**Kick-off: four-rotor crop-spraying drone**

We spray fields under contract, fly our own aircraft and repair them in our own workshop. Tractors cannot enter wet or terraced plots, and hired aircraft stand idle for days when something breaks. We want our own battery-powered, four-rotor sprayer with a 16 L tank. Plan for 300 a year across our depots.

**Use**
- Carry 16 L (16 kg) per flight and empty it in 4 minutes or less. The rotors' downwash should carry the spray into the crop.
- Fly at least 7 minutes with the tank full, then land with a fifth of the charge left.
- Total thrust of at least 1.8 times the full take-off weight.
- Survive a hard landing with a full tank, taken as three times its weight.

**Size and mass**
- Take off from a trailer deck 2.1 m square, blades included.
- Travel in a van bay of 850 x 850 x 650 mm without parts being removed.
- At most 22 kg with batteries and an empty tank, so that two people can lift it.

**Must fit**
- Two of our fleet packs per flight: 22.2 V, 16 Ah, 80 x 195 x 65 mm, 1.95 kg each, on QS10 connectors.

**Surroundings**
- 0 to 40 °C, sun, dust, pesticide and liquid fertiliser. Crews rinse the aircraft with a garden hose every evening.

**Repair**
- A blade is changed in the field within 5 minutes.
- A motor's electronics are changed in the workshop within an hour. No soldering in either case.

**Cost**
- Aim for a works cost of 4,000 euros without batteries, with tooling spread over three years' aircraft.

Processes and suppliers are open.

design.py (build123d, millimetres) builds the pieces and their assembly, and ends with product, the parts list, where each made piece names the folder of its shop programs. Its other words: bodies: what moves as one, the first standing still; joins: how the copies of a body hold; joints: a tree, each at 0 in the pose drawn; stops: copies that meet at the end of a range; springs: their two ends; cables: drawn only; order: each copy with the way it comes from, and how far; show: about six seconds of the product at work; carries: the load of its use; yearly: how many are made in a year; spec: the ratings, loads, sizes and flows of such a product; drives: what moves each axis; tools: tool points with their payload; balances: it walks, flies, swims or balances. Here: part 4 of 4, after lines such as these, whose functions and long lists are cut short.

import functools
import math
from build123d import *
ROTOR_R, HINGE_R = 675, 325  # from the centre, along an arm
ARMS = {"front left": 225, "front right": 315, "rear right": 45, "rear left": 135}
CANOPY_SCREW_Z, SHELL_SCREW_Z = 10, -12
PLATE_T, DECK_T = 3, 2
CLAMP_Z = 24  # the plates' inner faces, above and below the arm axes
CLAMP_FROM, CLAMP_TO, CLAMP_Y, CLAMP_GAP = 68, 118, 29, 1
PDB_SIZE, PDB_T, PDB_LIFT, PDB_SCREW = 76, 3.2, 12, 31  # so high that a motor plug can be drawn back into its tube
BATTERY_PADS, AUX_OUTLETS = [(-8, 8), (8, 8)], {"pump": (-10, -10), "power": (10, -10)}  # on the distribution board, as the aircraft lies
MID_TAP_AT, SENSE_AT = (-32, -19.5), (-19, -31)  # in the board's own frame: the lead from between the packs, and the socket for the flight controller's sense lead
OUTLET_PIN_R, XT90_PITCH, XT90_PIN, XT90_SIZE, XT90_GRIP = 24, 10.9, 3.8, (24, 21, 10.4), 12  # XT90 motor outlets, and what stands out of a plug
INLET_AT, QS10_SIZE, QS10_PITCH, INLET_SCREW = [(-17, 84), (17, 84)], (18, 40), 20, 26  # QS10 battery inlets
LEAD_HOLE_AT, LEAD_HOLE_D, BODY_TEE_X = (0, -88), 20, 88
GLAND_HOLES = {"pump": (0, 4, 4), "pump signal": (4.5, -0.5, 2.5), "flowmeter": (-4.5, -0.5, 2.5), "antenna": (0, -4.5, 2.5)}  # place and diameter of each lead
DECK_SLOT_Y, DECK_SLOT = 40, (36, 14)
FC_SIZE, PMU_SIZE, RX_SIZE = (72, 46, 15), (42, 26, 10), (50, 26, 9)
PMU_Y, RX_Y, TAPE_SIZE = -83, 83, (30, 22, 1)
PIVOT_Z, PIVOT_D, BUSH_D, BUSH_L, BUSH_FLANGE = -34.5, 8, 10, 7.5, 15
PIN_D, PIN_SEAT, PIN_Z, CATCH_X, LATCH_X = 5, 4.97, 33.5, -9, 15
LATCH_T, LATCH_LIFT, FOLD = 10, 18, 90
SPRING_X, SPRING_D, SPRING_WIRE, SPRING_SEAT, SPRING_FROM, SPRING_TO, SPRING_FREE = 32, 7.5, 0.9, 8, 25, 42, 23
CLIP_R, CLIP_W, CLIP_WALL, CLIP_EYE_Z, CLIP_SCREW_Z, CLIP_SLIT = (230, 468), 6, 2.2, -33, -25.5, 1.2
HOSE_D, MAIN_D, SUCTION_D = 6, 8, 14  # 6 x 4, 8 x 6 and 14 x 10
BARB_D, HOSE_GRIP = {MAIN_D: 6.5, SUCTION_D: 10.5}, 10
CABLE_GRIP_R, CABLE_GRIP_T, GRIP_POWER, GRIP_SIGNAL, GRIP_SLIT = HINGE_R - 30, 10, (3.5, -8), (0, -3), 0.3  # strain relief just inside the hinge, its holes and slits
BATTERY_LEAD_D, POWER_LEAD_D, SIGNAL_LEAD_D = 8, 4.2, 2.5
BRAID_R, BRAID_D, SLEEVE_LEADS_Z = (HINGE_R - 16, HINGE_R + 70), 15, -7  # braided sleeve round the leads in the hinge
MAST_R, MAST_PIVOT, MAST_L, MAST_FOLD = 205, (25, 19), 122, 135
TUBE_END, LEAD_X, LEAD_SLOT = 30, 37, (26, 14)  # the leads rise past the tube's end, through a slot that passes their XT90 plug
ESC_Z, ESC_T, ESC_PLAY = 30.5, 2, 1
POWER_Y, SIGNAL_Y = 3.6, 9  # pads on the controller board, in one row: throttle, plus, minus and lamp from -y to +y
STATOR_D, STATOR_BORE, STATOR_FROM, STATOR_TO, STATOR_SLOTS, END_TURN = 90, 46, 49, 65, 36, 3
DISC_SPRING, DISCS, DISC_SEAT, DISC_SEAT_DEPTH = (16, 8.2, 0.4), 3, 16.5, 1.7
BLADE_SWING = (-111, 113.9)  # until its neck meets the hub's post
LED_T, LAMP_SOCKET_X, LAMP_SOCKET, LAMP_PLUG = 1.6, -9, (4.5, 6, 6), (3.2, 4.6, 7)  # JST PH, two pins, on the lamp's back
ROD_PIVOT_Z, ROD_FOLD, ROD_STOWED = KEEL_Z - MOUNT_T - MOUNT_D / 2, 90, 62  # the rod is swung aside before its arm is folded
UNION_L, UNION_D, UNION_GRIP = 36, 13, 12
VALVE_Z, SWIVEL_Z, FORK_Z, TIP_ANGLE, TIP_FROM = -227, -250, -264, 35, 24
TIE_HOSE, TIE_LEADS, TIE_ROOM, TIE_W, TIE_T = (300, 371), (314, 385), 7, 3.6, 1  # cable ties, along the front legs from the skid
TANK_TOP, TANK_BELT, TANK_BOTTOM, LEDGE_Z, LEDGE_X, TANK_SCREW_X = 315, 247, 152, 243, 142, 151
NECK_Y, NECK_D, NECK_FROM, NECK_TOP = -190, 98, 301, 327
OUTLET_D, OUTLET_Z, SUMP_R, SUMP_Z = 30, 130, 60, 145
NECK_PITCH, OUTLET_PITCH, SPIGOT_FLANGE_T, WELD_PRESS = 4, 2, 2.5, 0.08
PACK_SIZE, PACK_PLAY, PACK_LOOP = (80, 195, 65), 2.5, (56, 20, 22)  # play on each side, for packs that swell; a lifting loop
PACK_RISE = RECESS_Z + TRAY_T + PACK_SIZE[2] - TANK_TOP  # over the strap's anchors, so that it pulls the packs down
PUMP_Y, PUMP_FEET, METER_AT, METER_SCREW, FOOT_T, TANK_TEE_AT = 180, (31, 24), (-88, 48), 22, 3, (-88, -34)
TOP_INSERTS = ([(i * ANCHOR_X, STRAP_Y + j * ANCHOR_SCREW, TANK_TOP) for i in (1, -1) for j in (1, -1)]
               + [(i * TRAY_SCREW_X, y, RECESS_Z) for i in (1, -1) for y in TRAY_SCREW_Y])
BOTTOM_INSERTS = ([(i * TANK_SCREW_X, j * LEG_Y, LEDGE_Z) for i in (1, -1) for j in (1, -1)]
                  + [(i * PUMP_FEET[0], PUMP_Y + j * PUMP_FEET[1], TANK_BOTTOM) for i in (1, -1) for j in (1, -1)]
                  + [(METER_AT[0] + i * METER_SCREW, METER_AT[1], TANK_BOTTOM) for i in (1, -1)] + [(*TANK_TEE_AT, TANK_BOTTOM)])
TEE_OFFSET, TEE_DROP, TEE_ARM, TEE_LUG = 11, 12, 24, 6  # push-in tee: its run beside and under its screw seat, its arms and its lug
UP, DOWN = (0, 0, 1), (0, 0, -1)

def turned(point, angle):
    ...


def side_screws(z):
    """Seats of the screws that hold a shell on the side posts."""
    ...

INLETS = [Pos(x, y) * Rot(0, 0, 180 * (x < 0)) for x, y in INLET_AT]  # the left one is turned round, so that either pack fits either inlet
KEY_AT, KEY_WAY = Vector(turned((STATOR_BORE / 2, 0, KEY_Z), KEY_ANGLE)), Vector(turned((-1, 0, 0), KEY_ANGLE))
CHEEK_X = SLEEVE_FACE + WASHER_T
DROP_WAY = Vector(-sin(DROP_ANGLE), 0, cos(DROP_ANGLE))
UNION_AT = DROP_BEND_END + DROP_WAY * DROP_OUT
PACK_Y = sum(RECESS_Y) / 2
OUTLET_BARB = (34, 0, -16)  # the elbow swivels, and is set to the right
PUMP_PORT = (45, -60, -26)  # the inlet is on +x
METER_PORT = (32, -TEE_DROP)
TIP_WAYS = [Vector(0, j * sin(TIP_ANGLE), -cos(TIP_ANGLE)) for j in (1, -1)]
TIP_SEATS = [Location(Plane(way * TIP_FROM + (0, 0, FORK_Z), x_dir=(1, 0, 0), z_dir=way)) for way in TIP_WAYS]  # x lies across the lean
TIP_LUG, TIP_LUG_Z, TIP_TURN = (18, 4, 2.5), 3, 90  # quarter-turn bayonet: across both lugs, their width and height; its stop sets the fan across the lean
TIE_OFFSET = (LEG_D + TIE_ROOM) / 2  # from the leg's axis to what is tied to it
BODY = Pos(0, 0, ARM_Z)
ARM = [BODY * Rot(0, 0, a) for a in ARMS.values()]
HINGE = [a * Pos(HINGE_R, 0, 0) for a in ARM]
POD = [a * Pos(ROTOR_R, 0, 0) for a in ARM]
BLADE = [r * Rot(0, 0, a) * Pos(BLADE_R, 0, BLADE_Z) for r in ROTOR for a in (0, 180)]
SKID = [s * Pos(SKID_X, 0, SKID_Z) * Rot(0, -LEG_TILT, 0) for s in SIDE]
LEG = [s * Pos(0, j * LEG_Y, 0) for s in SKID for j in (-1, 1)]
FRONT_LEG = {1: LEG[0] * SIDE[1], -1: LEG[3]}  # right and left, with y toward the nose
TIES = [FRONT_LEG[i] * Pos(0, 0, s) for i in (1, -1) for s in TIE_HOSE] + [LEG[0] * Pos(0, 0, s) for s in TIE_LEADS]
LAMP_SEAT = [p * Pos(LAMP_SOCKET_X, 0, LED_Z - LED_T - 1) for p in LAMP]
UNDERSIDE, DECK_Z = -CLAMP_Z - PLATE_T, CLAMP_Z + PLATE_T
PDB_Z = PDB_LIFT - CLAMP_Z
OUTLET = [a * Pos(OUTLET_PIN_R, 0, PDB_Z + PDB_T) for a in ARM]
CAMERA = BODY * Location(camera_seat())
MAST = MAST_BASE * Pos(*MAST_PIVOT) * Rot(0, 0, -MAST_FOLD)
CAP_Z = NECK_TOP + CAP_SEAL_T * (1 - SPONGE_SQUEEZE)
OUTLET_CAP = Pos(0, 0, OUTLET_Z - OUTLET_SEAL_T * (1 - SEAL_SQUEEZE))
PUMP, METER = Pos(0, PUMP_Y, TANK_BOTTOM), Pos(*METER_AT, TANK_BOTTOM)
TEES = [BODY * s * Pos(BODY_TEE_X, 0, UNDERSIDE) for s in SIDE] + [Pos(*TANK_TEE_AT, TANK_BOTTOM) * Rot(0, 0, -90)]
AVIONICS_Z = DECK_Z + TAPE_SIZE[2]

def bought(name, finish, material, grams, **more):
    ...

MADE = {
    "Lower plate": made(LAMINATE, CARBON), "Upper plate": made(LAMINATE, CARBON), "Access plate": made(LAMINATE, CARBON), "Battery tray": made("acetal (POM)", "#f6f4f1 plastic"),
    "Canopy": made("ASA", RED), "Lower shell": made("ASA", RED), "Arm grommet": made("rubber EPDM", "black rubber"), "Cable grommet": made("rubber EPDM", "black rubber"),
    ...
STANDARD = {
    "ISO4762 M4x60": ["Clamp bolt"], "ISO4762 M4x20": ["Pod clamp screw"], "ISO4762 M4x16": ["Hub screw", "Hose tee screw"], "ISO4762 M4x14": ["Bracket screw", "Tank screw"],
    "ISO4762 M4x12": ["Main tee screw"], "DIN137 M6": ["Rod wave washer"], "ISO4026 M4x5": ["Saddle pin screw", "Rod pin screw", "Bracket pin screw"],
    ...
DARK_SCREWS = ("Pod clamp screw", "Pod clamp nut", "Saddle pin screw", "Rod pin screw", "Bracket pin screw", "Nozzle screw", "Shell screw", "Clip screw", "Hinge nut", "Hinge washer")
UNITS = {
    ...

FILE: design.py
    "Main tee": bought("flat push-in tee with mounting lug, 8 mm to 2 x 6 mm, 10 bar", "black plastic", "PBT", 10),
    "Strap": bought("hook-and-loop battery strap 38 mm with buckle", "#0e0e0f fabric", "fabric", 22, flexible=True)}
PIECES = {**{name: {"folder": name.lower().replace(" ", "_"), **entry} for name, entry in MADE.items()},
          **{name: {"bought": size, **({"material": "stainless steel 304", "finish": "blackened steel" if name in DARK_SCREWS else "stainless steel"} if size.startswith(("ISO", "DIN", "TAPPING")) else {})}
             for size, names in STANDARD.items() for name in names}, **UNITS}


def c(name, k=0):
    return f"{name}-{k + 1}"


def cs(name, n, k=0):
    """The k-th run of n copies."""
    return [c(name, k * n + i) for i in range(n)]


def at(frame, *point):
    return [round(v, 3) for v in (frame * Pos(*point)).position]


def way(frame, *direction):
    return [round(v, 6) for v in (frame * Pos(*direction)).position - frame.position]


def put(copies, frame=Pos(), *side, travel=40, **more):
    step = {"put": [copies] if isinstance(copies, str) else copies, **more}
    return {**step, "from": way(frame, *side), "travel": travel} if side else step


def blade(k, j):
    return c("Blade CW" if k % 2 else "Blade CCW", k // 2 * 2 + j)


bodies, joins, joints, stops, springs, drives = {"frame": [c("Lower plate")]}, [], [], [], [], []
for k, name in enumerate(ARMS):
    arm, latch, rotor, fold, hinge, pod = f"{name} arm", f"{name} latch", f"{name} rotor", f"{name} fold", HINGE[k], POD[k]
    bodies[arm] = [*(c(p, k) for p in ("Outer tube", "Hinge tongue", "Latch pin", "Latch spring", "Pod saddle", "Pod cap", "Controller housing", "Controller lid", "Controller board", "Thermal filler",
                                       "Phase grommet", "Stator carrier", "Stator key", "Stator", "Preload washer", "Lamp lens", "Lamp module", "Lamp plug", "Rod mount")),
                   *(copy for p, n in (("Hinge bush", 2), ("Pod clamp screw", 6), ("Pod clamp nut", 6), ("Saddle screw", 4), ("Saddle pin screw", 4), ("Lid screw", 4), ("Hump screw", 2), ("Board screw", 4),
                                       ("Phase socket", 3), ("Lead seal", 2), ("Lid dowel", 2), ("Carrier screw", 4), ("Bearing outer ring", 2), ("Mount screw", 2)) for copy in cs(p, n, k)),
                   *cs("Sleeve screw", 2, 2 * k + 1), c("Hose clip", 2 * k + 1), c("Clip screw", 2 * k + 1)]
    bodies[latch], boom = [c("Latch", k)], f"{name} rod"
    bodies[boom] = [*(c(p, k) for p in ("Rod sleeve", "Rod bolt", "Rod wave washer", "Rod pin screw", "Nozzle rod", "Drop hose", "Union", "Nozzle body", "Nozzle screw")),
                    *cs("Rod washer", 2, k), *cs("Union collar", 2, k), *cs("Nozzle tip", 2, k)]
    bodies[rotor] = [*(c(p, k) for p in ("Rotor bell", "Magnet ring", "Rotor shaft", "Shaft spacer", "Bearing spacer", "Circlip", "Propeller hub", "Hub bar")),
                     *cs("Bearing inner ring", 2, k), *cs("Hub screw", 4, k), *cs("Blade washer", 4, k), *cs("Blade disc spring", 2 * DISCS, k), *cs("Blade bolt", 2, k)]
    # The latch holds the arm only while it is spread; one hand carries the pod down to the stop while the other lifts the latch
    joints += [{"name": fold, "type": "hinge", "on": "frame", "moves": arm, "at": at(hinge, 0, 0, PIVOT_Z), "axis": way(hinge, 0, 1, 0), "range": [0, FOLD],
                "after": {boom: ROD_STOWED, latch: LATCH_LIFT}, "holds_by": [c("Latch", k), c("Catch pin", k)]},
               {"name": boom, "type": "hinge", "on": arm, "moves": boom, "at": at(pod, CHEEK_X, 0, ROD_PIVOT_Z), "axis": way(pod, 1, 0, 0), "range": [0, ROD_FOLD],
                "holds_by": [c("Rod washer", 2 * k), c("Rod mount", k)]},
               {"name": latch, "type": "hinge", "on": arm, "moves": latch, "at": at(hinge, LATCH_X, 0, PIN_Z), "axis": way(hinge, 0, 1, 0), "range": [0, LATCH_LIFT]},
               {"name": rotor, "type": "hinge", "on": arm, "moves": rotor, "at": at(pod, 0, 0, STATOR_FROM), "axis": [0, 0, -1 if k % 2 else 1]}]
    stops += [{"joint": fold, "at": end, "between": [c("Hinge tongue", k), c("Hinge fork", k)]} for end in (0, FOLD)]
    stops += [{"joint": boom, "at": end, "between": [c("Rod sleeve", k), c("Rod mount", k)]} for end in (0, ROD_FOLD)]
    stops += [{"joint": latch, "at": 0, "between": [c("Latch", k), c("Catch pin", k)]}, {"joint": latch, "at": LATCH_LIFT, "between": [c("Latch", k), c("Hinge tongue", k)]}]
    springs.append({"copy": c("Latch spring", k), "from": [arm, at(hinge, SPRING_X, 0, SPRING_FROM)], "to": [latch, at(hinge, SPRING_X, 0, SPRING_TO)]})
    drives.append({"joint": rotor, "by": [c("Stator", k), c("Magnet ring", k)], "rated": 3.5, "peak": 7, "speed": 24000, "brake": False})
    for j in (0, 1):
        leaf = f"{name} blade {j + 1}"  # the disc springs press the hub bar and both nylon washers on its root
        bodies[leaf] = [blade(k, j), c("Blade bush", 2 * k + j)]
        joins.append([blade(k, j), c("Blade bush", 2 * k + j), "overmould"])
        joints.append({"name": leaf, "type": "hinge", "on": rotor, "moves": leaf, "at": at(BLADE[2 * k + j], 0, 0, 0), "axis": [0, 0, -1 if k % 2 else 1], "range": list(BLADE_SWING),
                       "holds_by": [blade(k, j), c("Blade washer", 4 * k + 2 * j + 1)]})
        stops += [{"joint": leaf, "at": end, "between": [blade(k, j), c("Propeller hub", k)]} for end in BLADE_SWING]
    # "glue" is epoxy on the tubes, retaining compound on the stator and the upper bearing, and silicone on the lamp module; the magnet ring is shrunk on with compound
    joins += [[c(a, k), c(b, k), how] for a, b, how in (
        ("Inner tube", "Hinge fork", "glue"), ("Outer tube", "Hinge tongue", "glue"), ("Inner tube", "Root clamp", "clamp"), ("Outer tube", "Pod saddle", "clamp"), ("Arm grommet", "Inner tube", "press"),
        ("Catch pin", "Hinge fork", "press"), ("Guide pin", "Hinge fork", "press"), ("Latch pin", "Hinge tongue", "press"), ("Cable grommet", "Inner tube", "press"),
        ("Stator key", "Stator carrier", "press"), ("Stator", "Stator carrier", "glue"), ("Magnet ring", "Rotor bell", "press"), ("Rotor shaft", "Rotor bell", "press"),
        ("Circlip", "Rotor shaft", "snap"), ("Lamp module", "Lamp lens", "glue"), ("Nozzle rod", "Rod sleeve", "glue"),
        ("Drop hose", "Nozzle body", "press"), ("Drop hose", "Union", "press"), ("Motor plug", "Motor outlet", "press"),
        ("Phase grommet", "Controller lid", "press"), ("Lamp plug", "Lamp module", "press"), ("Thermal filler", "Controller housing", "glue"))]
    joins += [[copy, c("Controller board", k), "solder"] for copy in cs("Phase socket", 3, k)]
    joins += [[c("Motor outlet", k), c("Distribution board"), "solder"], [c("Hose clip", 2 * k), c("Inner tube", k), "clamp"], [c("Hose clip", 2 * k + 1), c("Outer tube", k), "clamp"]]
    joins += [[copy, c(seat, k), "press"] for part, seat in (("Hinge bush", "Hinge tongue"), ("Bearing inner ring", "Rotor shaft"), ("Union collar", "Union"),
                                                              ("Lead seal", "Controller housing"), ("Lid dowel", "Controller housing")) for copy in cs(part, 2, k)]
    joins += [[c("Bearing outer ring", 2 * k + 1), c("Stator carrier", k), "glue"], [c("Tank bracket", k), c("Leg", k), "clamp"], [c("Tee half", 2 * k), c("Leg", k), "clamp"]]

bodies["mast"], bodies["filler cap"] = [c("Mast"), c("Antenna")], [c("Filler cap"), c("Cap seal")]
joints += [{"name": "mast", "type": "hinge", "on": "frame", "moves": "mast", "at": at(MAST, 0, 0, 0), "axis": way(MAST, 0, 0, 1), "range": [0, MAST_FOLD], "holds_by": [c("Mast"), c("Mast base")]},
           {"name": "filler cap", "type": "screw", "on": "frame", "moves": "filler cap", "at": [0, NECK_Y, CAP_Z], "axis": [0, 0, 1], "pitch": NECK_PITCH, "range": [0, 1440], "comes_out": True}]
# The mast's base is a screwed collar; the strap is looped round both anchors and shut by hook and loop
joins += [[c("Mast base"), c("Inner tube", 2), "clamp"], [c("Antenna"), c("Mast"), "glue"], [c("Cap seal"), c("Filler cap"), "press"], [c("Lead grommet"), c("Lower plate"), "snap"],
          [c("Bay seal"), c("Lower plate"), "glue"],
          *([c("Damping tape", k), c(p), "glue"] for k, pair in enumerate([("Access plate", "Flight controller")] * 2 + [("Upper plate", "Power module"), ("Upper plate", "Receiver")]) for p in pair),
          *([c("Battery plug", k), c("Battery inlet", k), "press"] for k in (0, 1)), *([c("Strap"), c("Battery", k), "tie"] for k in (0, 1)), [c("Strainer"), c("Filler neck"), "rests"],
          *([c("Cable tie", k), c("Leg", leg), "tie"] for k, leg in enumerate((0, 0, 3, 3, 0, 0))),
          [c("Breather valve"), c("Tank"), "press"], [c("Filler neck"), c("Tank"), "weld"], [c("Outlet spigot"), c("Tank"), "weld"],
          *([c("Foam sleeve", k), c("Skid", k // 3), "press"] for k in range(6)), *([c("Skid plug", k), c("Skid", k // 2), "press"] for k in range(4)),
          *([copy, c("Tank"), "press"] for copy in cs("Tank insert", len(TOP_INSERTS + BOTTOM_INSERTS)))]


def bearing(k):
    return [c("Bearing outer ring", k), c("Bearing inner ring", k)]


def arm_steps(k):
    """The groups that one arm is built from, and the arm itself."""
    f = POD[k]
    groups = {
        "rotor": [put(c("Rotor bell", k)), put(c("Magnet ring", k), f, *DOWN), put(c("Rotor shaft", k), f, *UP, travel=50), put(c("Shaft spacer", k), f, *DOWN)],
        "lid": [put(c("Controller lid", k)), put(c("Phase grommet", k), f, *UP)],
        # No press force crosses the balls: the upper bearing is bonded in, a sleeve backs its inner ring as the shaft enters, and the lower one goes on by its inner ring
        "motor": [put(c("Stator carrier", k)), put(c("Stator key", k), f, *-KEY_WAY), put(bearing(2 * k + 1), f, *DOWN), put(c("Stator", k), f, *DOWN), put(f"@rotor {k + 1}", f, *UP),
                  put(c("Bearing spacer", k), f, *DOWN), put(bearing(2 * k), f, *DOWN), put(c("Circlip", k), f, *DOWN), put(c("Preload washer", k), f, *DOWN),
                  put(f"@lid {k + 1}", f, *DOWN), put(cs("Carrier screw", 4, k), f, *DOWN)],
        "controller": [put(c("Controller board", k)), put(cs("Phase socket", 3, k), f, *UP)],
        # The board comes with its leads and their plugs, which pass the open slots of housing and saddle one at a time; the seal's halves are laid round the leads from below
        # The board is lacquered, and the lid and its dowels are laid in silicone; neither film is drawn
        "pod": [put(c("Controller housing", k)), put(cs("Lid dowel", 2, k), f, *UP), put(c("Thermal filler", k), in_place="poured"), put(f"@controller {k + 1}", f, *UP), put(cs("Board screw", 4, k), f, *UP),
                *(put(half, f, *DOWN) for half in cs("Lead seal", 2, k)),
                put(f"@motor {k + 1}", f, *UP), put(cs("Lid screw", 4, k), f, *DOWN), put(cs("Hump screw", 2, k), f, *UP), put(c("Pod saddle", k), f, *DOWN), put(cs("Saddle screw", 4, k), f, *DOWN, travel=60)],
        "lamp": [put(c("Lamp lens", k)), put(c("Lamp module", k), f, -1, 0, 0), put(c("Lamp plug", k), f, -1, 0, 0)],
        # The hose is pushed down through the rod's side and into the nozzle body, and drawn back as that goes on
        "nozzle": [put(c("Nozzle rod", k)), put(c("Rod sleeve", k), f, *UP), put(c("Rod pin screw", k), f, 1, 0, 0), put(c("Nozzle body", k), f, *DOWN), put(c("Drop hose", k), in_place="threaded"),
                   put(c("Nozzle screw", k), f, 1, 0, 0),
                   *(put(c("Nozzle tip", 2 * k + j), f * seat, *UP, turn={"at": at(f * seat, 0, 0, 0), "axis": way(f * seat, *UP), "angle": -TIP_TURN}) for j, seat in enumerate(TIP_SEATS)),
                   put([c("Union", k), *cs("Union collar", 2, k)], f, *DROP_WAY)],
        # The pod brings its leads and plugs, which pass the open bores of both tubes; the slit grommet is laid round them last
        "outer arm": [put(c("Outer tube", k)), put(c("Hose clip", 2 * k + 1), f, -1, 0, 0, travel=160), put(c("Clip screw", 2 * k + 1), f, 0, -1, 0), put(c("Hinge tongue", k), f, -1, 0, 0, travel=50),
                      *(put([c("Sleeve screw", 4 * k + 2 + j), c("Hinge bush", 2 * k + j)], f, 0, 2 * j - 1, 0) for j in (0, 1)),
                      put(c("Latch spring", k), f, *UP), put(c("Latch", k), f, *UP), put(c("Latch pin", k), f, 0, 1, 0),
                      put(f"@pod {k + 1}", f, 1, 0, 0, travel=130), put(f"@lamp {k + 1}", f, 1, 0, 0), *(put(cs("Saddle pin screw", 4, k)[j::2], f, 0, 2 * j - 1, 0) for j in (0, 1)),
                      put(c("Pod cap", k), f, *DOWN), put(cs("Pod clamp screw", 6, k), f, *DOWN),
                      *({"put": cs("Pod clamp nut", 6, k)[j::2], "path": [way(f, 0, 0, 10), way(f, 0, 60 * j - 30, 0)]} for j in (0, 1)),
                      put(c("Rod mount", k), f, *DOWN), put(cs("Mount screw", 2, k), f, *DOWN), put(c("Rod washer", 2 * k), f, *DOWN), put(f"@nozzle {k + 1}", f, *DOWN),
                      put(c("Rod washer", 2 * k + 1), f, 1, 0, 0, travel=70), put(c("Rod wave washer", k), f, 1, 0, 0, travel=70), put(c("Rod bolt", k), f, 1, 0, 0, travel=80)],
        "arm": [put(c("Inner tube", k)), put(c("Hose clip", 2 * k), f, 1, 0, 0, travel=110), put(c("Clip screw", 2 * k), f, 0, -1, 0),
                *([put([c("Mast base"), c("Mast")], f, -1, 0, 0, travel=160), put(c("Antenna"), MAST, 0, 1, 0)] if k == 2 else []),
                put(c("Arm grommet", k), f, -1, 0, 0, travel=110), put(c("Hinge fork", k), f, 1, 0, 0, travel=50), *(put(c("Sleeve screw", 4 * k + j), f, 0, 2 * j - 1, 0) for j in (0, 1)),
                put(c("Guide pin", k), f, 1, 0, 0), put(c("Cable grommet", k), f, 1, 0, 0, travel=50),
                put(f"@outer arm {k + 1}", f, 1, 0, 0), put(c("Hinge bolt", k), f, 0, 1, 0, travel=50), put(c("Hinge washer", k), f, 0, -1, 0), put(c("Hinge nut", k), f, 0, -1, 0), put(c("Catch pin", k), f, 0, 1, 0)]}
    return [{"group": f"{name} {k + 1}", "steps": steps} for name, steps in groups.items()]


def above(*copies, **more):
    return put([copy for some in copies for copy in ([some] if isinstance(some, str) else some)], Pos(), *UP, **more)


def below(*copies, **more):
    return {**above(*copies, **more), "from": list(DOWN)}


def shell_screws(row):
    return [put(c("Shell screw", 4 * row + k), Pos(), *s.z_dir) for k, s in enumerate(side_screws((SHELL_SCREW_Z, CANOPY_SCREW_Z)[row]))]


def leg_steps(k):
    g = LEG[k]
    return [put(c("Tee half", 2 * k), g, 1, 0, 0), put(c("Tee half", 2 * k + 1), g, -1, 0, 0), put([*cs("Tee screw", 2, k), c("Skid bolt", k)], g, 1, 0, 0), put(cs("Tee nut", 3, k), g, -1, 0, 0)]


order = [
    *(group for k in range(4) for group in arm_steps(k)),
    {"group": "shell", "steps": [put(c("Lower shell")), put([c("Camera"), *cs("Headlamp", 2), c("Camera lens")], CAMERA, *UP), put(cs("Camera screw", 2), CAMERA, *DOWN)]},
    # The distribution board is lacquered with its leads on
    {"group": "board", "steps": [put(c("Distribution board")), above(cs("Motor outlet", 4))]},
    {"group": "cap", "steps": [put(c("Filler cap")), below(c("Cap seal"))]},
    *({"group": f"blade {n + 1}", "steps": [put(blade(n // 2, n % 2)), above(c("Blade bush", n))]} for n in range(8)),  # they leave the mould as one
    {"group": "tank", "steps": [
        put(c("Tank")), above(c("Filler neck"), c("Breather valve")), below(c("Outlet spigot")), above(cs("Tank insert", len(TOP_INSERTS)), travel=90), below(cs("Tank insert", len(TOP_INSERTS + BOTTOM_INSERTS))[len(TOP_INSERTS):], travel=110),
        below(c("Outlet seal")), below(c("Outlet cap")), below(c("Pump"), c("Flowmeter"), c("Main tee")), below(cs("Pump washer", 6), travel=60), below(cs("Pump screw", 6), c("Main tee screw"), travel=60),
        above(c("Battery tray"), cs("Strap anchor", 2), travel=90), above(cs("Tray screw", 4), cs("Anchor screw", 4), travel=90), above(c("Strainer"), travel=60), above("@cap")]},
    *({"group": f"skid {s + 1}", "steps": [put(c("Skid", s)), put(c("Foam sleeve", 3 * s + 1), SKID[s], 0, 1, 0, travel=300),
                                          *(put(copy, SKID[s], 0, 2 * j - 1, 0, travel=120) for j in (0, 1) for copy in (c("Foam sleeve", 3 * s + 2 * j), c("Skid plug", 2 * s + j)))]} for s in (0, 1)),
    put(c("Lower plate")), put(c("Bay seal"), in_place="wound"), below(c("Lead grommet")), above(cs("Side post", 4), cs("Standoff", 4), cs("Root clamp", 4), cs("Board spacer", 4)),
    below(cs("Post screw", 4), cs("Standoff screw", 4), cs("Locating screw", 4)), above("@board", travel=60), above(cs("Board bolt", 4), travel=60), below(cs("Board nut", 4)),
    below(cs("Battery inlet", 2), cs("Hose tee", 2)), above(cs("Inlet screw", 4), travel=60), below(cs("Hose tee screw", 2)), above(cs("Hose tee nut", 2), travel=60),
    below("@shell", travel=70), *shell_screws(0), *(put(c("Leg socket", k), LEG[k], *DOWN) for k in range(4)), above(cs("Socket screw", 4), travel=60),
    *(above(f"@arm {k + 1}", travel=60) for k in range(4)), *({"put": [c("Motor plug", k)], "path": [way(ARM[k], 11, 0, 0), [0, 0, 70]]} for k in range(4)),
    above(cs("Root clamp", 4, 1)), above(c("Upper plate")), above(cs("Clamp bolt", 16), cs("Locating screw", 4, 1), cs("Post screw", 4, 1), travel=70), below(cs("Clamp nut", 12), travel=25),
    above(c("Access plate")), above(cs("Standoff screw", 4, 1)), above(cs("Damping tape", 4)), above(c("Flight controller"), c("Power module"), c("Receiver")),
    above(c("Canopy"), travel=70), *shell_screws(1),
    *(step for k in range(4) for step in (put(c("Leg", k), LEG[k], *DOWN, travel=45), put(c("Leg bolt", k), LEG[k], 0, -1, 0), put(c("Leg nut", k), LEG[k], 0, 1, 0, travel=15))),
    below("@tank", travel=340),
    *(step for k in range(4) for step in (put(c("Tank bracket", k), LEG[k], *DOWN, travel=240), put(c("Bracket pin screw", k), LEG[k], 0, 1, 0, travel=10),
                                          put(c("Bracket screw", k), LEG[k], 0, -1, 0, travel=25))), below(cs("Tank washer", 4)), below(cs("Tank screw", 4)),
    *(put(f"@skid {s + 1}", SKID[s], *DOWN) for s in (0, 1)), *(step for k in range(4) for step in leg_steps(k)),
    put(cs("Cable tie", len(TIES)), in_place="tied"), above(cs("Propeller hub", 4)), above(cs("Hub screw", 16)), above(cs("Blade washer", 16)[0::2]), *(above(f"@blade {n + 1}") for n in range(8)), above(cs("Blade washer", 16)[1::2]),
    above(cs("Hub bar", 4)), *(above(cs("Blade disc spring", 8 * DISCS)[n::DISCS]) for n in range(DISCS)), above(cs("Blade bolt", 8)),
    {"put": [c("Battery", 1)], "path": [[0, 0, 60], [-PACK_SIZE[0], 0, 0], [0, 320, 0]]}, {"put": [c("Battery")], "path": [[0, 0, 60], [0, 320, 0]]},  # past the folded mast
    put(c("Strap"), in_place="threaded"), below(cs("Battery plug", 2), travel=20)]

# Supply rails
#   44.4 V, 95 A in hover and 322 A for seconds: two 22.2 V packs in series, through the keyed QS10 anti-spark inlets and 6 AWG leads to the distribution board.
#     Pulling either battery plug cuts every drive; in flight the transmitter disarms them. They stay locked at power-up until armed from it, and stop on the ground if its signal fails. The aircraft has no stop button, brake, encoder or fan.
#     Nothing opens this rail in flight, since that would drop the aircraft: the packs have no cut-off and the motor outlets no fuse. Each controller limits its current by its shunts, and caps its speed at 4000 rpm.
#     Dividers on the distribution board give the flight controller the whole voltage and that between the packs, and so each pack's: at 21.6 V in either it warns, at 21 V it lands.
#     On every XT90 and XT30, pin 1, at the cut corners, is minus.
#   44.4 V, 24 A (80 A peak) to each controller board: XT90 outlet, two 12 AWG leads through the arm. The stator's three pins stand in sockets on the board.
#     At 0.087 N m/A a rotor takes 3.1 N m and 36 A in its phases for 81 N at 2700 rpm, and 6.7 N m and 77 A for 178 N at 4000 rpm. A thermistor at the bridge derates it.
#   44.4 V, 1.5 A to the pump and 0.5 A to the power module: fused XT30 outlets on the distribution board.
#   12 V, 1.5 A from the power module: receiver, and through it camera and headlamps. 12 V, 0.3 A of 1 A on each controller board: gate drivers, processor and arm lamp.
#     The lamp hangs behind 18 ohms and a resettable fuse: shorted, it takes 0.6 A until that trips, and the rail stands.
#   5 V, 1 A from the power module: flight controller, and through it antenna and flowmeter.
# Signals of the flight controller: a throttle lead to each controller board and to the pump; pulses from the flowmeter; the sense lead from the distribution board; serial lines to antenna and receiver.
def cable(d, finish, *stations):
    """stations: (body, frame, point, direction)."""
    return {"d": d, "finish": finish, "through": [[body, at(frame, *point), way(frame, *Vector(direction).normalized())] for body, frame, point, direction in stations]}


def fixed(frame, *rows):
    return [("frame", frame, *row) for row in rows]


def through_arm(arm, frame, y, z):
    """The waves in the inner tube are slack for drawing the plug; those in the outer one are the 43 mm that the fold takes."""
    inner = [(130, 11), (185, -11), (240, 11), (CABLE_GRIP_R, z), (CABLE_GRIP_R + CABLE_GRIP_T, z)]
    outer = [(BRAID_R[1], z), *((BRAID_R[1] + 44 * (i + 1), 12 * (-1) ** i) for i in range(6))]
    return [(body, frame, (r, y, high), OUT) for body, run in (("frame", inner), (arm, outer)) for r, high in run]


OUT, BACK, HOSE = (1, 0, 0), (-1, 0, 0), "#f0f0f0 plastic"
BOARD_TOP, FC_Z = PDB_Z + PDB_T, AVIONICS_Z + DECK_T + FC_SIZE[2] / 2
cables = []
for k, name in enumerate(ARMS):
    arm, a, pod = f"{name} arm", ARM[k], POD[k]
    sx, sy = (round(math.copysign(1, v)) for v in turned((1, 0), ARMS[name]))
    for j, colour in ((-1, "red rubber"), (1, "black rubber")):
        cables.append(cable(POWER_LEAD_D, colour, *fixed(OUTLET[k], ((XT90_SIZE[0] + XT90_GRIP, j * XT90_PITCH / 2, XT90_SIZE[2] / 2), OUT)), *through_arm(arm, a, j * GRIP_POWER[0], GRIP_POWER[1]),
                            (arm, pod, (LEAD_X, j * POWER_Y, 18), UP), (arm, pod, (LEAD_X, j * POWER_Y, ESC_Z), UP)))
    cables.append(cable(SIGNAL_LEAD_D, "white rubber", *fixed(BODY, ((sx * 9, sy * FC_SIZE[1] / 2, FC_Z), (0, sy, 0)), ((sx * 9, sy * DECK_SLOT_Y, DECK_Z - 2), DOWN)), *fixed(a, ((CLAMP_FROM + 4, 0, 10), OUT)),
                        *through_arm(arm, a, *GRIP_SIGNAL), (arm, pod, (14, -SIGNAL_Y, 0), OUT), (arm, pod, (LEAD_X, -SIGNAL_Y, 16), UP), (arm, pod, (LEAD_X, -SIGNAL_Y, ESC_Z), UP)))
    cables.append(cable(BRAID_D, "black fabric", *((body, a, (r, 0, SLEEVE_LEADS_Z), OUT) for body, r in zip(("frame", arm), BRAID_R))))  # braided sleeve
    lamp_loop = [((LEAD_X, SIGNAL_Y, ESC_Z), DOWN), ((LEAD_X, SIGNAL_Y, 17), DOWN), ((20, 11, 6), BACK), ((10, 12, -3), DOWN), ((20, 9, -11), OUT)]  # slack, to plug the lamp in outside the saddle
    cables.append(cable(SIGNAL_LEAD_D, "black rubber", *((arm, pod, *row) for row in lamp_loop), (arm, LAMP_SEAT[k], (0, 0, -LAMP_PLUG[2]), UP)))
    tee, side = TEES[sx < 0], -sx * sy
    cables.append(cable(HOSE_D, HOSE, *fixed(tee, ((-TEE_OFFSET, sx * sy * (TEE_ARM - HOSE_GRIP), -TEE_DROP), (0, sx * sy, 0)), ((-TEE_OFFSET, sx * sy * (TEE_ARM + 8), -TEE_DROP), (0, sx * sy, 0))),
                        *fixed(BODY, ((sx * 82, sy * 98, -53), (sx * 0.4, sy, -0.1))), *fixed(a, ((CLIP_R[0] - 8, 0, CLIP_EYE_Z), OUT), ((CLIP_R[0] + 8, 0, CLIP_EYE_Z), OUT), ((HINGE_R, -side * 30, -42), (1, 0, -0.1))),
                        (arm, a, (CLIP_R[1] - 8, 0, CLIP_EYE_Z), OUT), (arm, a, (CLIP_R[1] + 8, 0, CLIP_EYE_Z), OUT),
                        (f"{name} rod", pod, UNION_AT + DROP_WAY * (UNION_L + 8), -DROP_WAY), (f"{name} rod", pod, UNION_AT + DROP_WAY * (UNION_L - UNION_GRIP), -DROP_WAY)))

INLET_TOP, PLUG_END = UNDERSIDE + 12, UNDERSIDE - 26
for k, (i, colour) in enumerate(((-1, "black rubber"), (1, "red rubber"))):
    x, y = INLET_AT[k]
    cables.append(cable(BATTERY_LEAD_D, colour, *fixed(BODY, ((x, y - QS10_PITCH / 2, INLET_TOP), UP), ((i * 12, 38, 19), (-i * 0.14, -1, 0)), ((*BATTERY_PADS[k], BOARD_TOP), DOWN))))
    for j, shade in ((-1, "red rubber"), (1, "black rubber")):
        cables.append(cable(BATTERY_LEAD_D, shade, *fixed(Pos(), ((i * 40 + j * 8, PACK_Y + PACK_SIZE[1] / 2 - 10, TANK_TOP + PACK_RISE), UP)), *fixed(BODY * INLETS[k], ((0, j * QS10_PITCH / 2, PLUG_END), UP))))
cables += [
    cable(4, "red rubber", *fixed(BODY, ((INLET_AT[0][0], INLET_AT[0][1] + QS10_PITCH / 2, INLET_TOP), UP), ((0, INLET_AT[0][1] + QS10_PITCH / 2, INLET_TOP + 17), OUT),
                                  ((INLET_AT[1][0], INLET_AT[1][1] + QS10_PITCH / 2, INLET_TOP), DOWN))),  # series link, a flat sleeved braid of 16 mm2
    cable(2, "yellow rubber", *fixed(BODY, ((INLET_AT[0][0] + 3, INLET_AT[0][1] + QS10_PITCH / 2 - 2, INLET_TOP), UP), ((-7, 80, -4), (0.2, -1, 0)), ((-7, 62, -3), (-0.2, -1, 0.1)), ((-14, 42, 3), (-0.5, -1, 0.4)), ((-28, 0, 10), (0, -1, 0))),
          *fixed(ARM[2], ((*MID_TAP_AT, BOARD_TOP + 6), DOWN), ((*MID_TAP_AT, BOARD_TOP), DOWN))),  # mid-point lead, with a 1 A fuse in its sleeve at the link
    cable(2.5, "white rubber", *fixed(ARM[2], ((*SENSE_AT, BOARD_TOP), UP), ((*SENSE_AT, BOARD_TOP + 10), UP)),
          *fixed(BODY, ((14, -DECK_SLOT_Y, DECK_Z - 2), UP), ((14, -FC_SIZE[1] / 2, FC_Z), (0, 1, 0)))),  # sense lead
    cable(3, "red rubber", *fixed(BODY, ((*AUX_OUTLETS["power"], BOARD_TOP), UP), ((2, -DECK_SLOT_Y - 3, DECK_Z - 4), UP), ((2, -DECK_SLOT_Y - 14, DECK_Z + 9), (0, -1, 0)), ((2, PMU_Y + PMU_SIZE[1] / 2, DECK_Z + 7), (0, -1, 0)))),
    cable(2.5, "black rubber", *fixed(BODY, ((PMU_SIZE[0] / 2, PMU_Y, DECK_Z + 5), OUT), ((32, -66, DECK_Z + 8), (0, 1, 0)), ((28, -FC_SIZE[1] / 2, FC_Z), (0, 1, 0)))),
    cable(2.5, "black rubber", *fixed(BODY, ((28, FC_SIZE[1] / 2, FC_Z), (0, 1, 0)), ((18, RX_Y - RX_SIZE[1] / 2, DECK_Z + 6), (0, 1, 0)))),
    *(cable(2, colour, *fixed(BODY, ((-PMU_SIZE[0] / 2, PMU_Y + j, DECK_Z + 6), BACK), ((j - 46, -48, DECK_Z + 8), (0, 1, 0)), ((j - 46, 40, DECK_Z + 8), (0, 1, 0)),
                              ((j - 18, RX_Y - RX_SIZE[1] / 2, DECK_Z + 6), (0, 1, 0)))) for j, colour in ((1.3, "red rubber"), (-1.3, "black rubber"))),
    cable(3, "black rubber", *fixed(CAMERA, ((0, 0, 0), DOWN), ((0, 0, -12), DOWN)), *fixed(BODY, ((-14, -70, 8), (0, 1, 0)), ((-18, 0, 16), (0, 1, 0)), ((-2, DECK_SLOT_Y + 2, DECK_Z), UP),
                                                                                       ((-2, DECK_SLOT_Y + 14, DECK_Z + 11), (0, 1, 0)), ((-2, RX_Y - RX_SIZE[1] / 2, DECK_Z + 7), (0, 1, 0)))),
]


def through_gland(lead):
    x, y, _ = GLAND_HOLES[lead]
    return [((LEAD_HOLE_AT[0] + x, LEAD_HOLE_AT[1] + y, z), DOWN) for z in (-CLAMP_Z + 6, UNDERSIDE - 6)]


def down_to_tank(lead, start, *end):
    """From the body, through the grommet and down the right front leg, to the tank's underside."""
    x, _, d = GLAND_HOLES[lead]
    return cable(d, "black rubber", *fixed(BODY, *start, *through_gland(lead), ((30 + x, -70, -58), (1, 1, 0)), ((96, -46 + x, -62), (1, 0, -0.5))),
                 *fixed(LEG[0], *(((x / 3, TIE_OFFSET + (1.9 if x else -1.4), s), DOWN) for s in TIE_LEADS[::-1])),
                 *fixed(Pos(), ((176, -38 + x, 240), (-0.1, 0.2, -1)), ((146, -20 + x, 150), (-0.6, 0, -1))), *end)


cables += [
    down_to_tank("pump", [((*AUX_OUTLETS["pump"], BOARD_TOP), UP), ((-10, -44, 9), (0, -1, 0))], *fixed(Pos(), ((100, 40, 140), (0, 1, 0)), ((70, PUMP_Y + 61, 130), (-1, 0.6, 0))), *fixed(PUMP, ((8, 45, -26), (0, -1, 0)))),
    down_to_tank("pump signal", [((3, -FC_SIZE[1] / 2, FC_Z), (0, -1, 0)), ((3, -DECK_SLOT_Y + 3, DECK_Z - 2), DOWN), ((12, -64, 6), (0, -1, -0.3))],
                 *fixed(Pos(), ((106, 40, 140), (0, 1, 0)), ((70, PUMP_Y + 71, 130), (-1, 0.6, 0))), *fixed(PUMP, ((-8, 45, -26), (0, -1, 0)))),
    down_to_tank("flowmeter", [((-3, -FC_SIZE[1] / 2, FC_Z), (0, -1, 0)), ((-3, -DECK_SLOT_Y, DECK_Z - 2), DOWN), ((-12, -64, -2), (0, -1, -0.3))],
                 *fixed(Pos(), ((70, -12, 132), BACK), ((0, -23, 130), BACK)), *fixed(METER, ((12, -12, -16), (-1, 1, 0)))),
    cable(2.5, "black rubber", *fixed(BODY, ((-3, FC_SIZE[1] / 2, FC_Z), (0, 1, 0)), ((3, DECK_SLOT_Y - 2, DECK_Z - 2), DOWN), ((30, 0, 10), (0.2, -1, 0)), ((20, -70, -2), (-0.3, -1, 0)),
                                      *through_gland("antenna"), ((24, -58, -48), (0.5, 1, 0)), ((48, 60, -48), (0.2, 1, 0)), ((72, 132, -50), (0.5, 1, 0))),
          *fixed(ARM[2], ((MAST_R - 18, 26, -14), (0.3, 0.7, 0.6))), ("mast", MAST, (0, 50, -12), (0, 1, 0)), ("mast", MAST, (0, MAST_L, -14), (0, 1, 0))),  # antenna
    cable(SUCTION_D, HOSE, *fixed(OUTLET_CAP, (OUTLET_BARB, OUT)), *fixed(Pos(), ((98, 62, 119), (0, 1, 0.1))), *fixed(PUMP, (PUMP_PORT, BACK))),
    cable(MAIN_D, HOSE, *fixed(PUMP, ((-PUMP_PORT[0], *PUMP_PORT[1:]), BACK)), *fixed(METER, ((0, METER_PORT[0], METER_PORT[1]), (0, -1, 0)))),
    cable(MAIN_D, HOSE, *fixed(METER, ((0, -METER_PORT[0], METER_PORT[1]), (0, -1, 0))), *fixed(TEES[2], ((-TEE_OFFSET - TEE_ARM, 0, -TEE_DROP), OUT), ((HOSE_GRIP - TEE_OFFSET - TEE_ARM, 0, -TEE_DROP), OUT))),
    *(cable(HOSE_D, HOSE, *fixed(TEES[2], ((-TEE_OFFSET, i * (TEE_ARM - HOSE_GRIP), -TEE_DROP), (0, i, 0)), ((-TEE_OFFSET, i * (TEE_ARM + 4), -TEE_DROP), (0, i, 0))),
            *fixed(Pos(), *([((0, -32, 138), OUT), ((116, -23, 140), OUT)] if i > 0 else []), ((i * 156, -40, 176), (i * 0.5, -0.7, 1)), ((i * 180, -94, 226), (0, -0.4, 1))),
            *fixed(FRONT_LEG[i], *(((0, TIE_OFFSET, s), UP) for s in TIE_HOSE)), *fixed(Pos(), ((i * 104, -56, 398), (-i * 0.6, 1, 0))),
            *fixed(TEES[i < 0], ((-TEE_OFFSET, 0, -TEE_DROP - TEE_ARM), UP), ((-TEE_OFFSET, 0, HOSE_GRIP - TEE_DROP - TEE_ARM), UP))) for i in (1, -1))]

ROTORS = [f"{name} rotor" for name in ARMS]
TANK_HEAD = 0.02  # bar: the tank breathes through its valve, and the pump draws from it
product = {
    "name": "Four-rotor 16 L crop sprayer", "yearly": 300, "balances": True,
    "pieces": PIECES, "bodies": bodies, "joins": joins, "joints": joints, "stops": stops, "springs": springs, "drives": drives, "cables": cables, "order": order,
    "tools": [{"on": c("Tank"), "at": [0, 0, TANK_BELT], "payload_kg": 16}],  # the liquid
    "carries": [{"on": [c("Tank")], "newtons": 160}],
    # The flows are the two stretches that are not hose: tank to outlet barb, and union to tip
    "spec": {"grams": 17000, "volts": 44.4, "watts": 4200,
             "loads": [{"in": c("Tank"), "bar": TANK_HEAD}, {"in": c("Filler cap"), "bar": TANK_HEAD}],
             "flows": [{"of": "water", "bar": TANK_HEAD, "in": [0, 0, SUMP_Z + 10], "out": at(OUTLET_CAP, OUTLET_BARB[0] - 2, 0, OUTLET_BARB[2]), "bore": 7},
                       {"of": "water", "bar": 3, "in": at(POD[0], *(UNION_AT + DROP_WAY * (UNION_L - UNION_GRIP - 2))), "out": at(POD[0], *(TIP_WAYS[0] * (TIP_FROM + 15) + (0, 0, FORK_Z))), "bore": 2}]},
    "show": [{"move": {"mast": MAST_FOLD}, "seconds": 0.6},
             {"move": {r: 2160 for r in ROTORS}, "seconds": 3, "steady": True},
             {"move": {joint: value for k, name in enumerate(ARMS) for joint, value in (
                 (f"{name} blade 1", 80 * (-1) ** k), (f"{name} blade 2", -80 * (-1) ** k), (f"{name} rod", ROD_STOWED), (f"{name} latch", LATCH_LIFT))}, "seconds": 1},
             {"move": {f"{name} fold": FOLD for name in ARMS}, "seconds": 1.5}]}
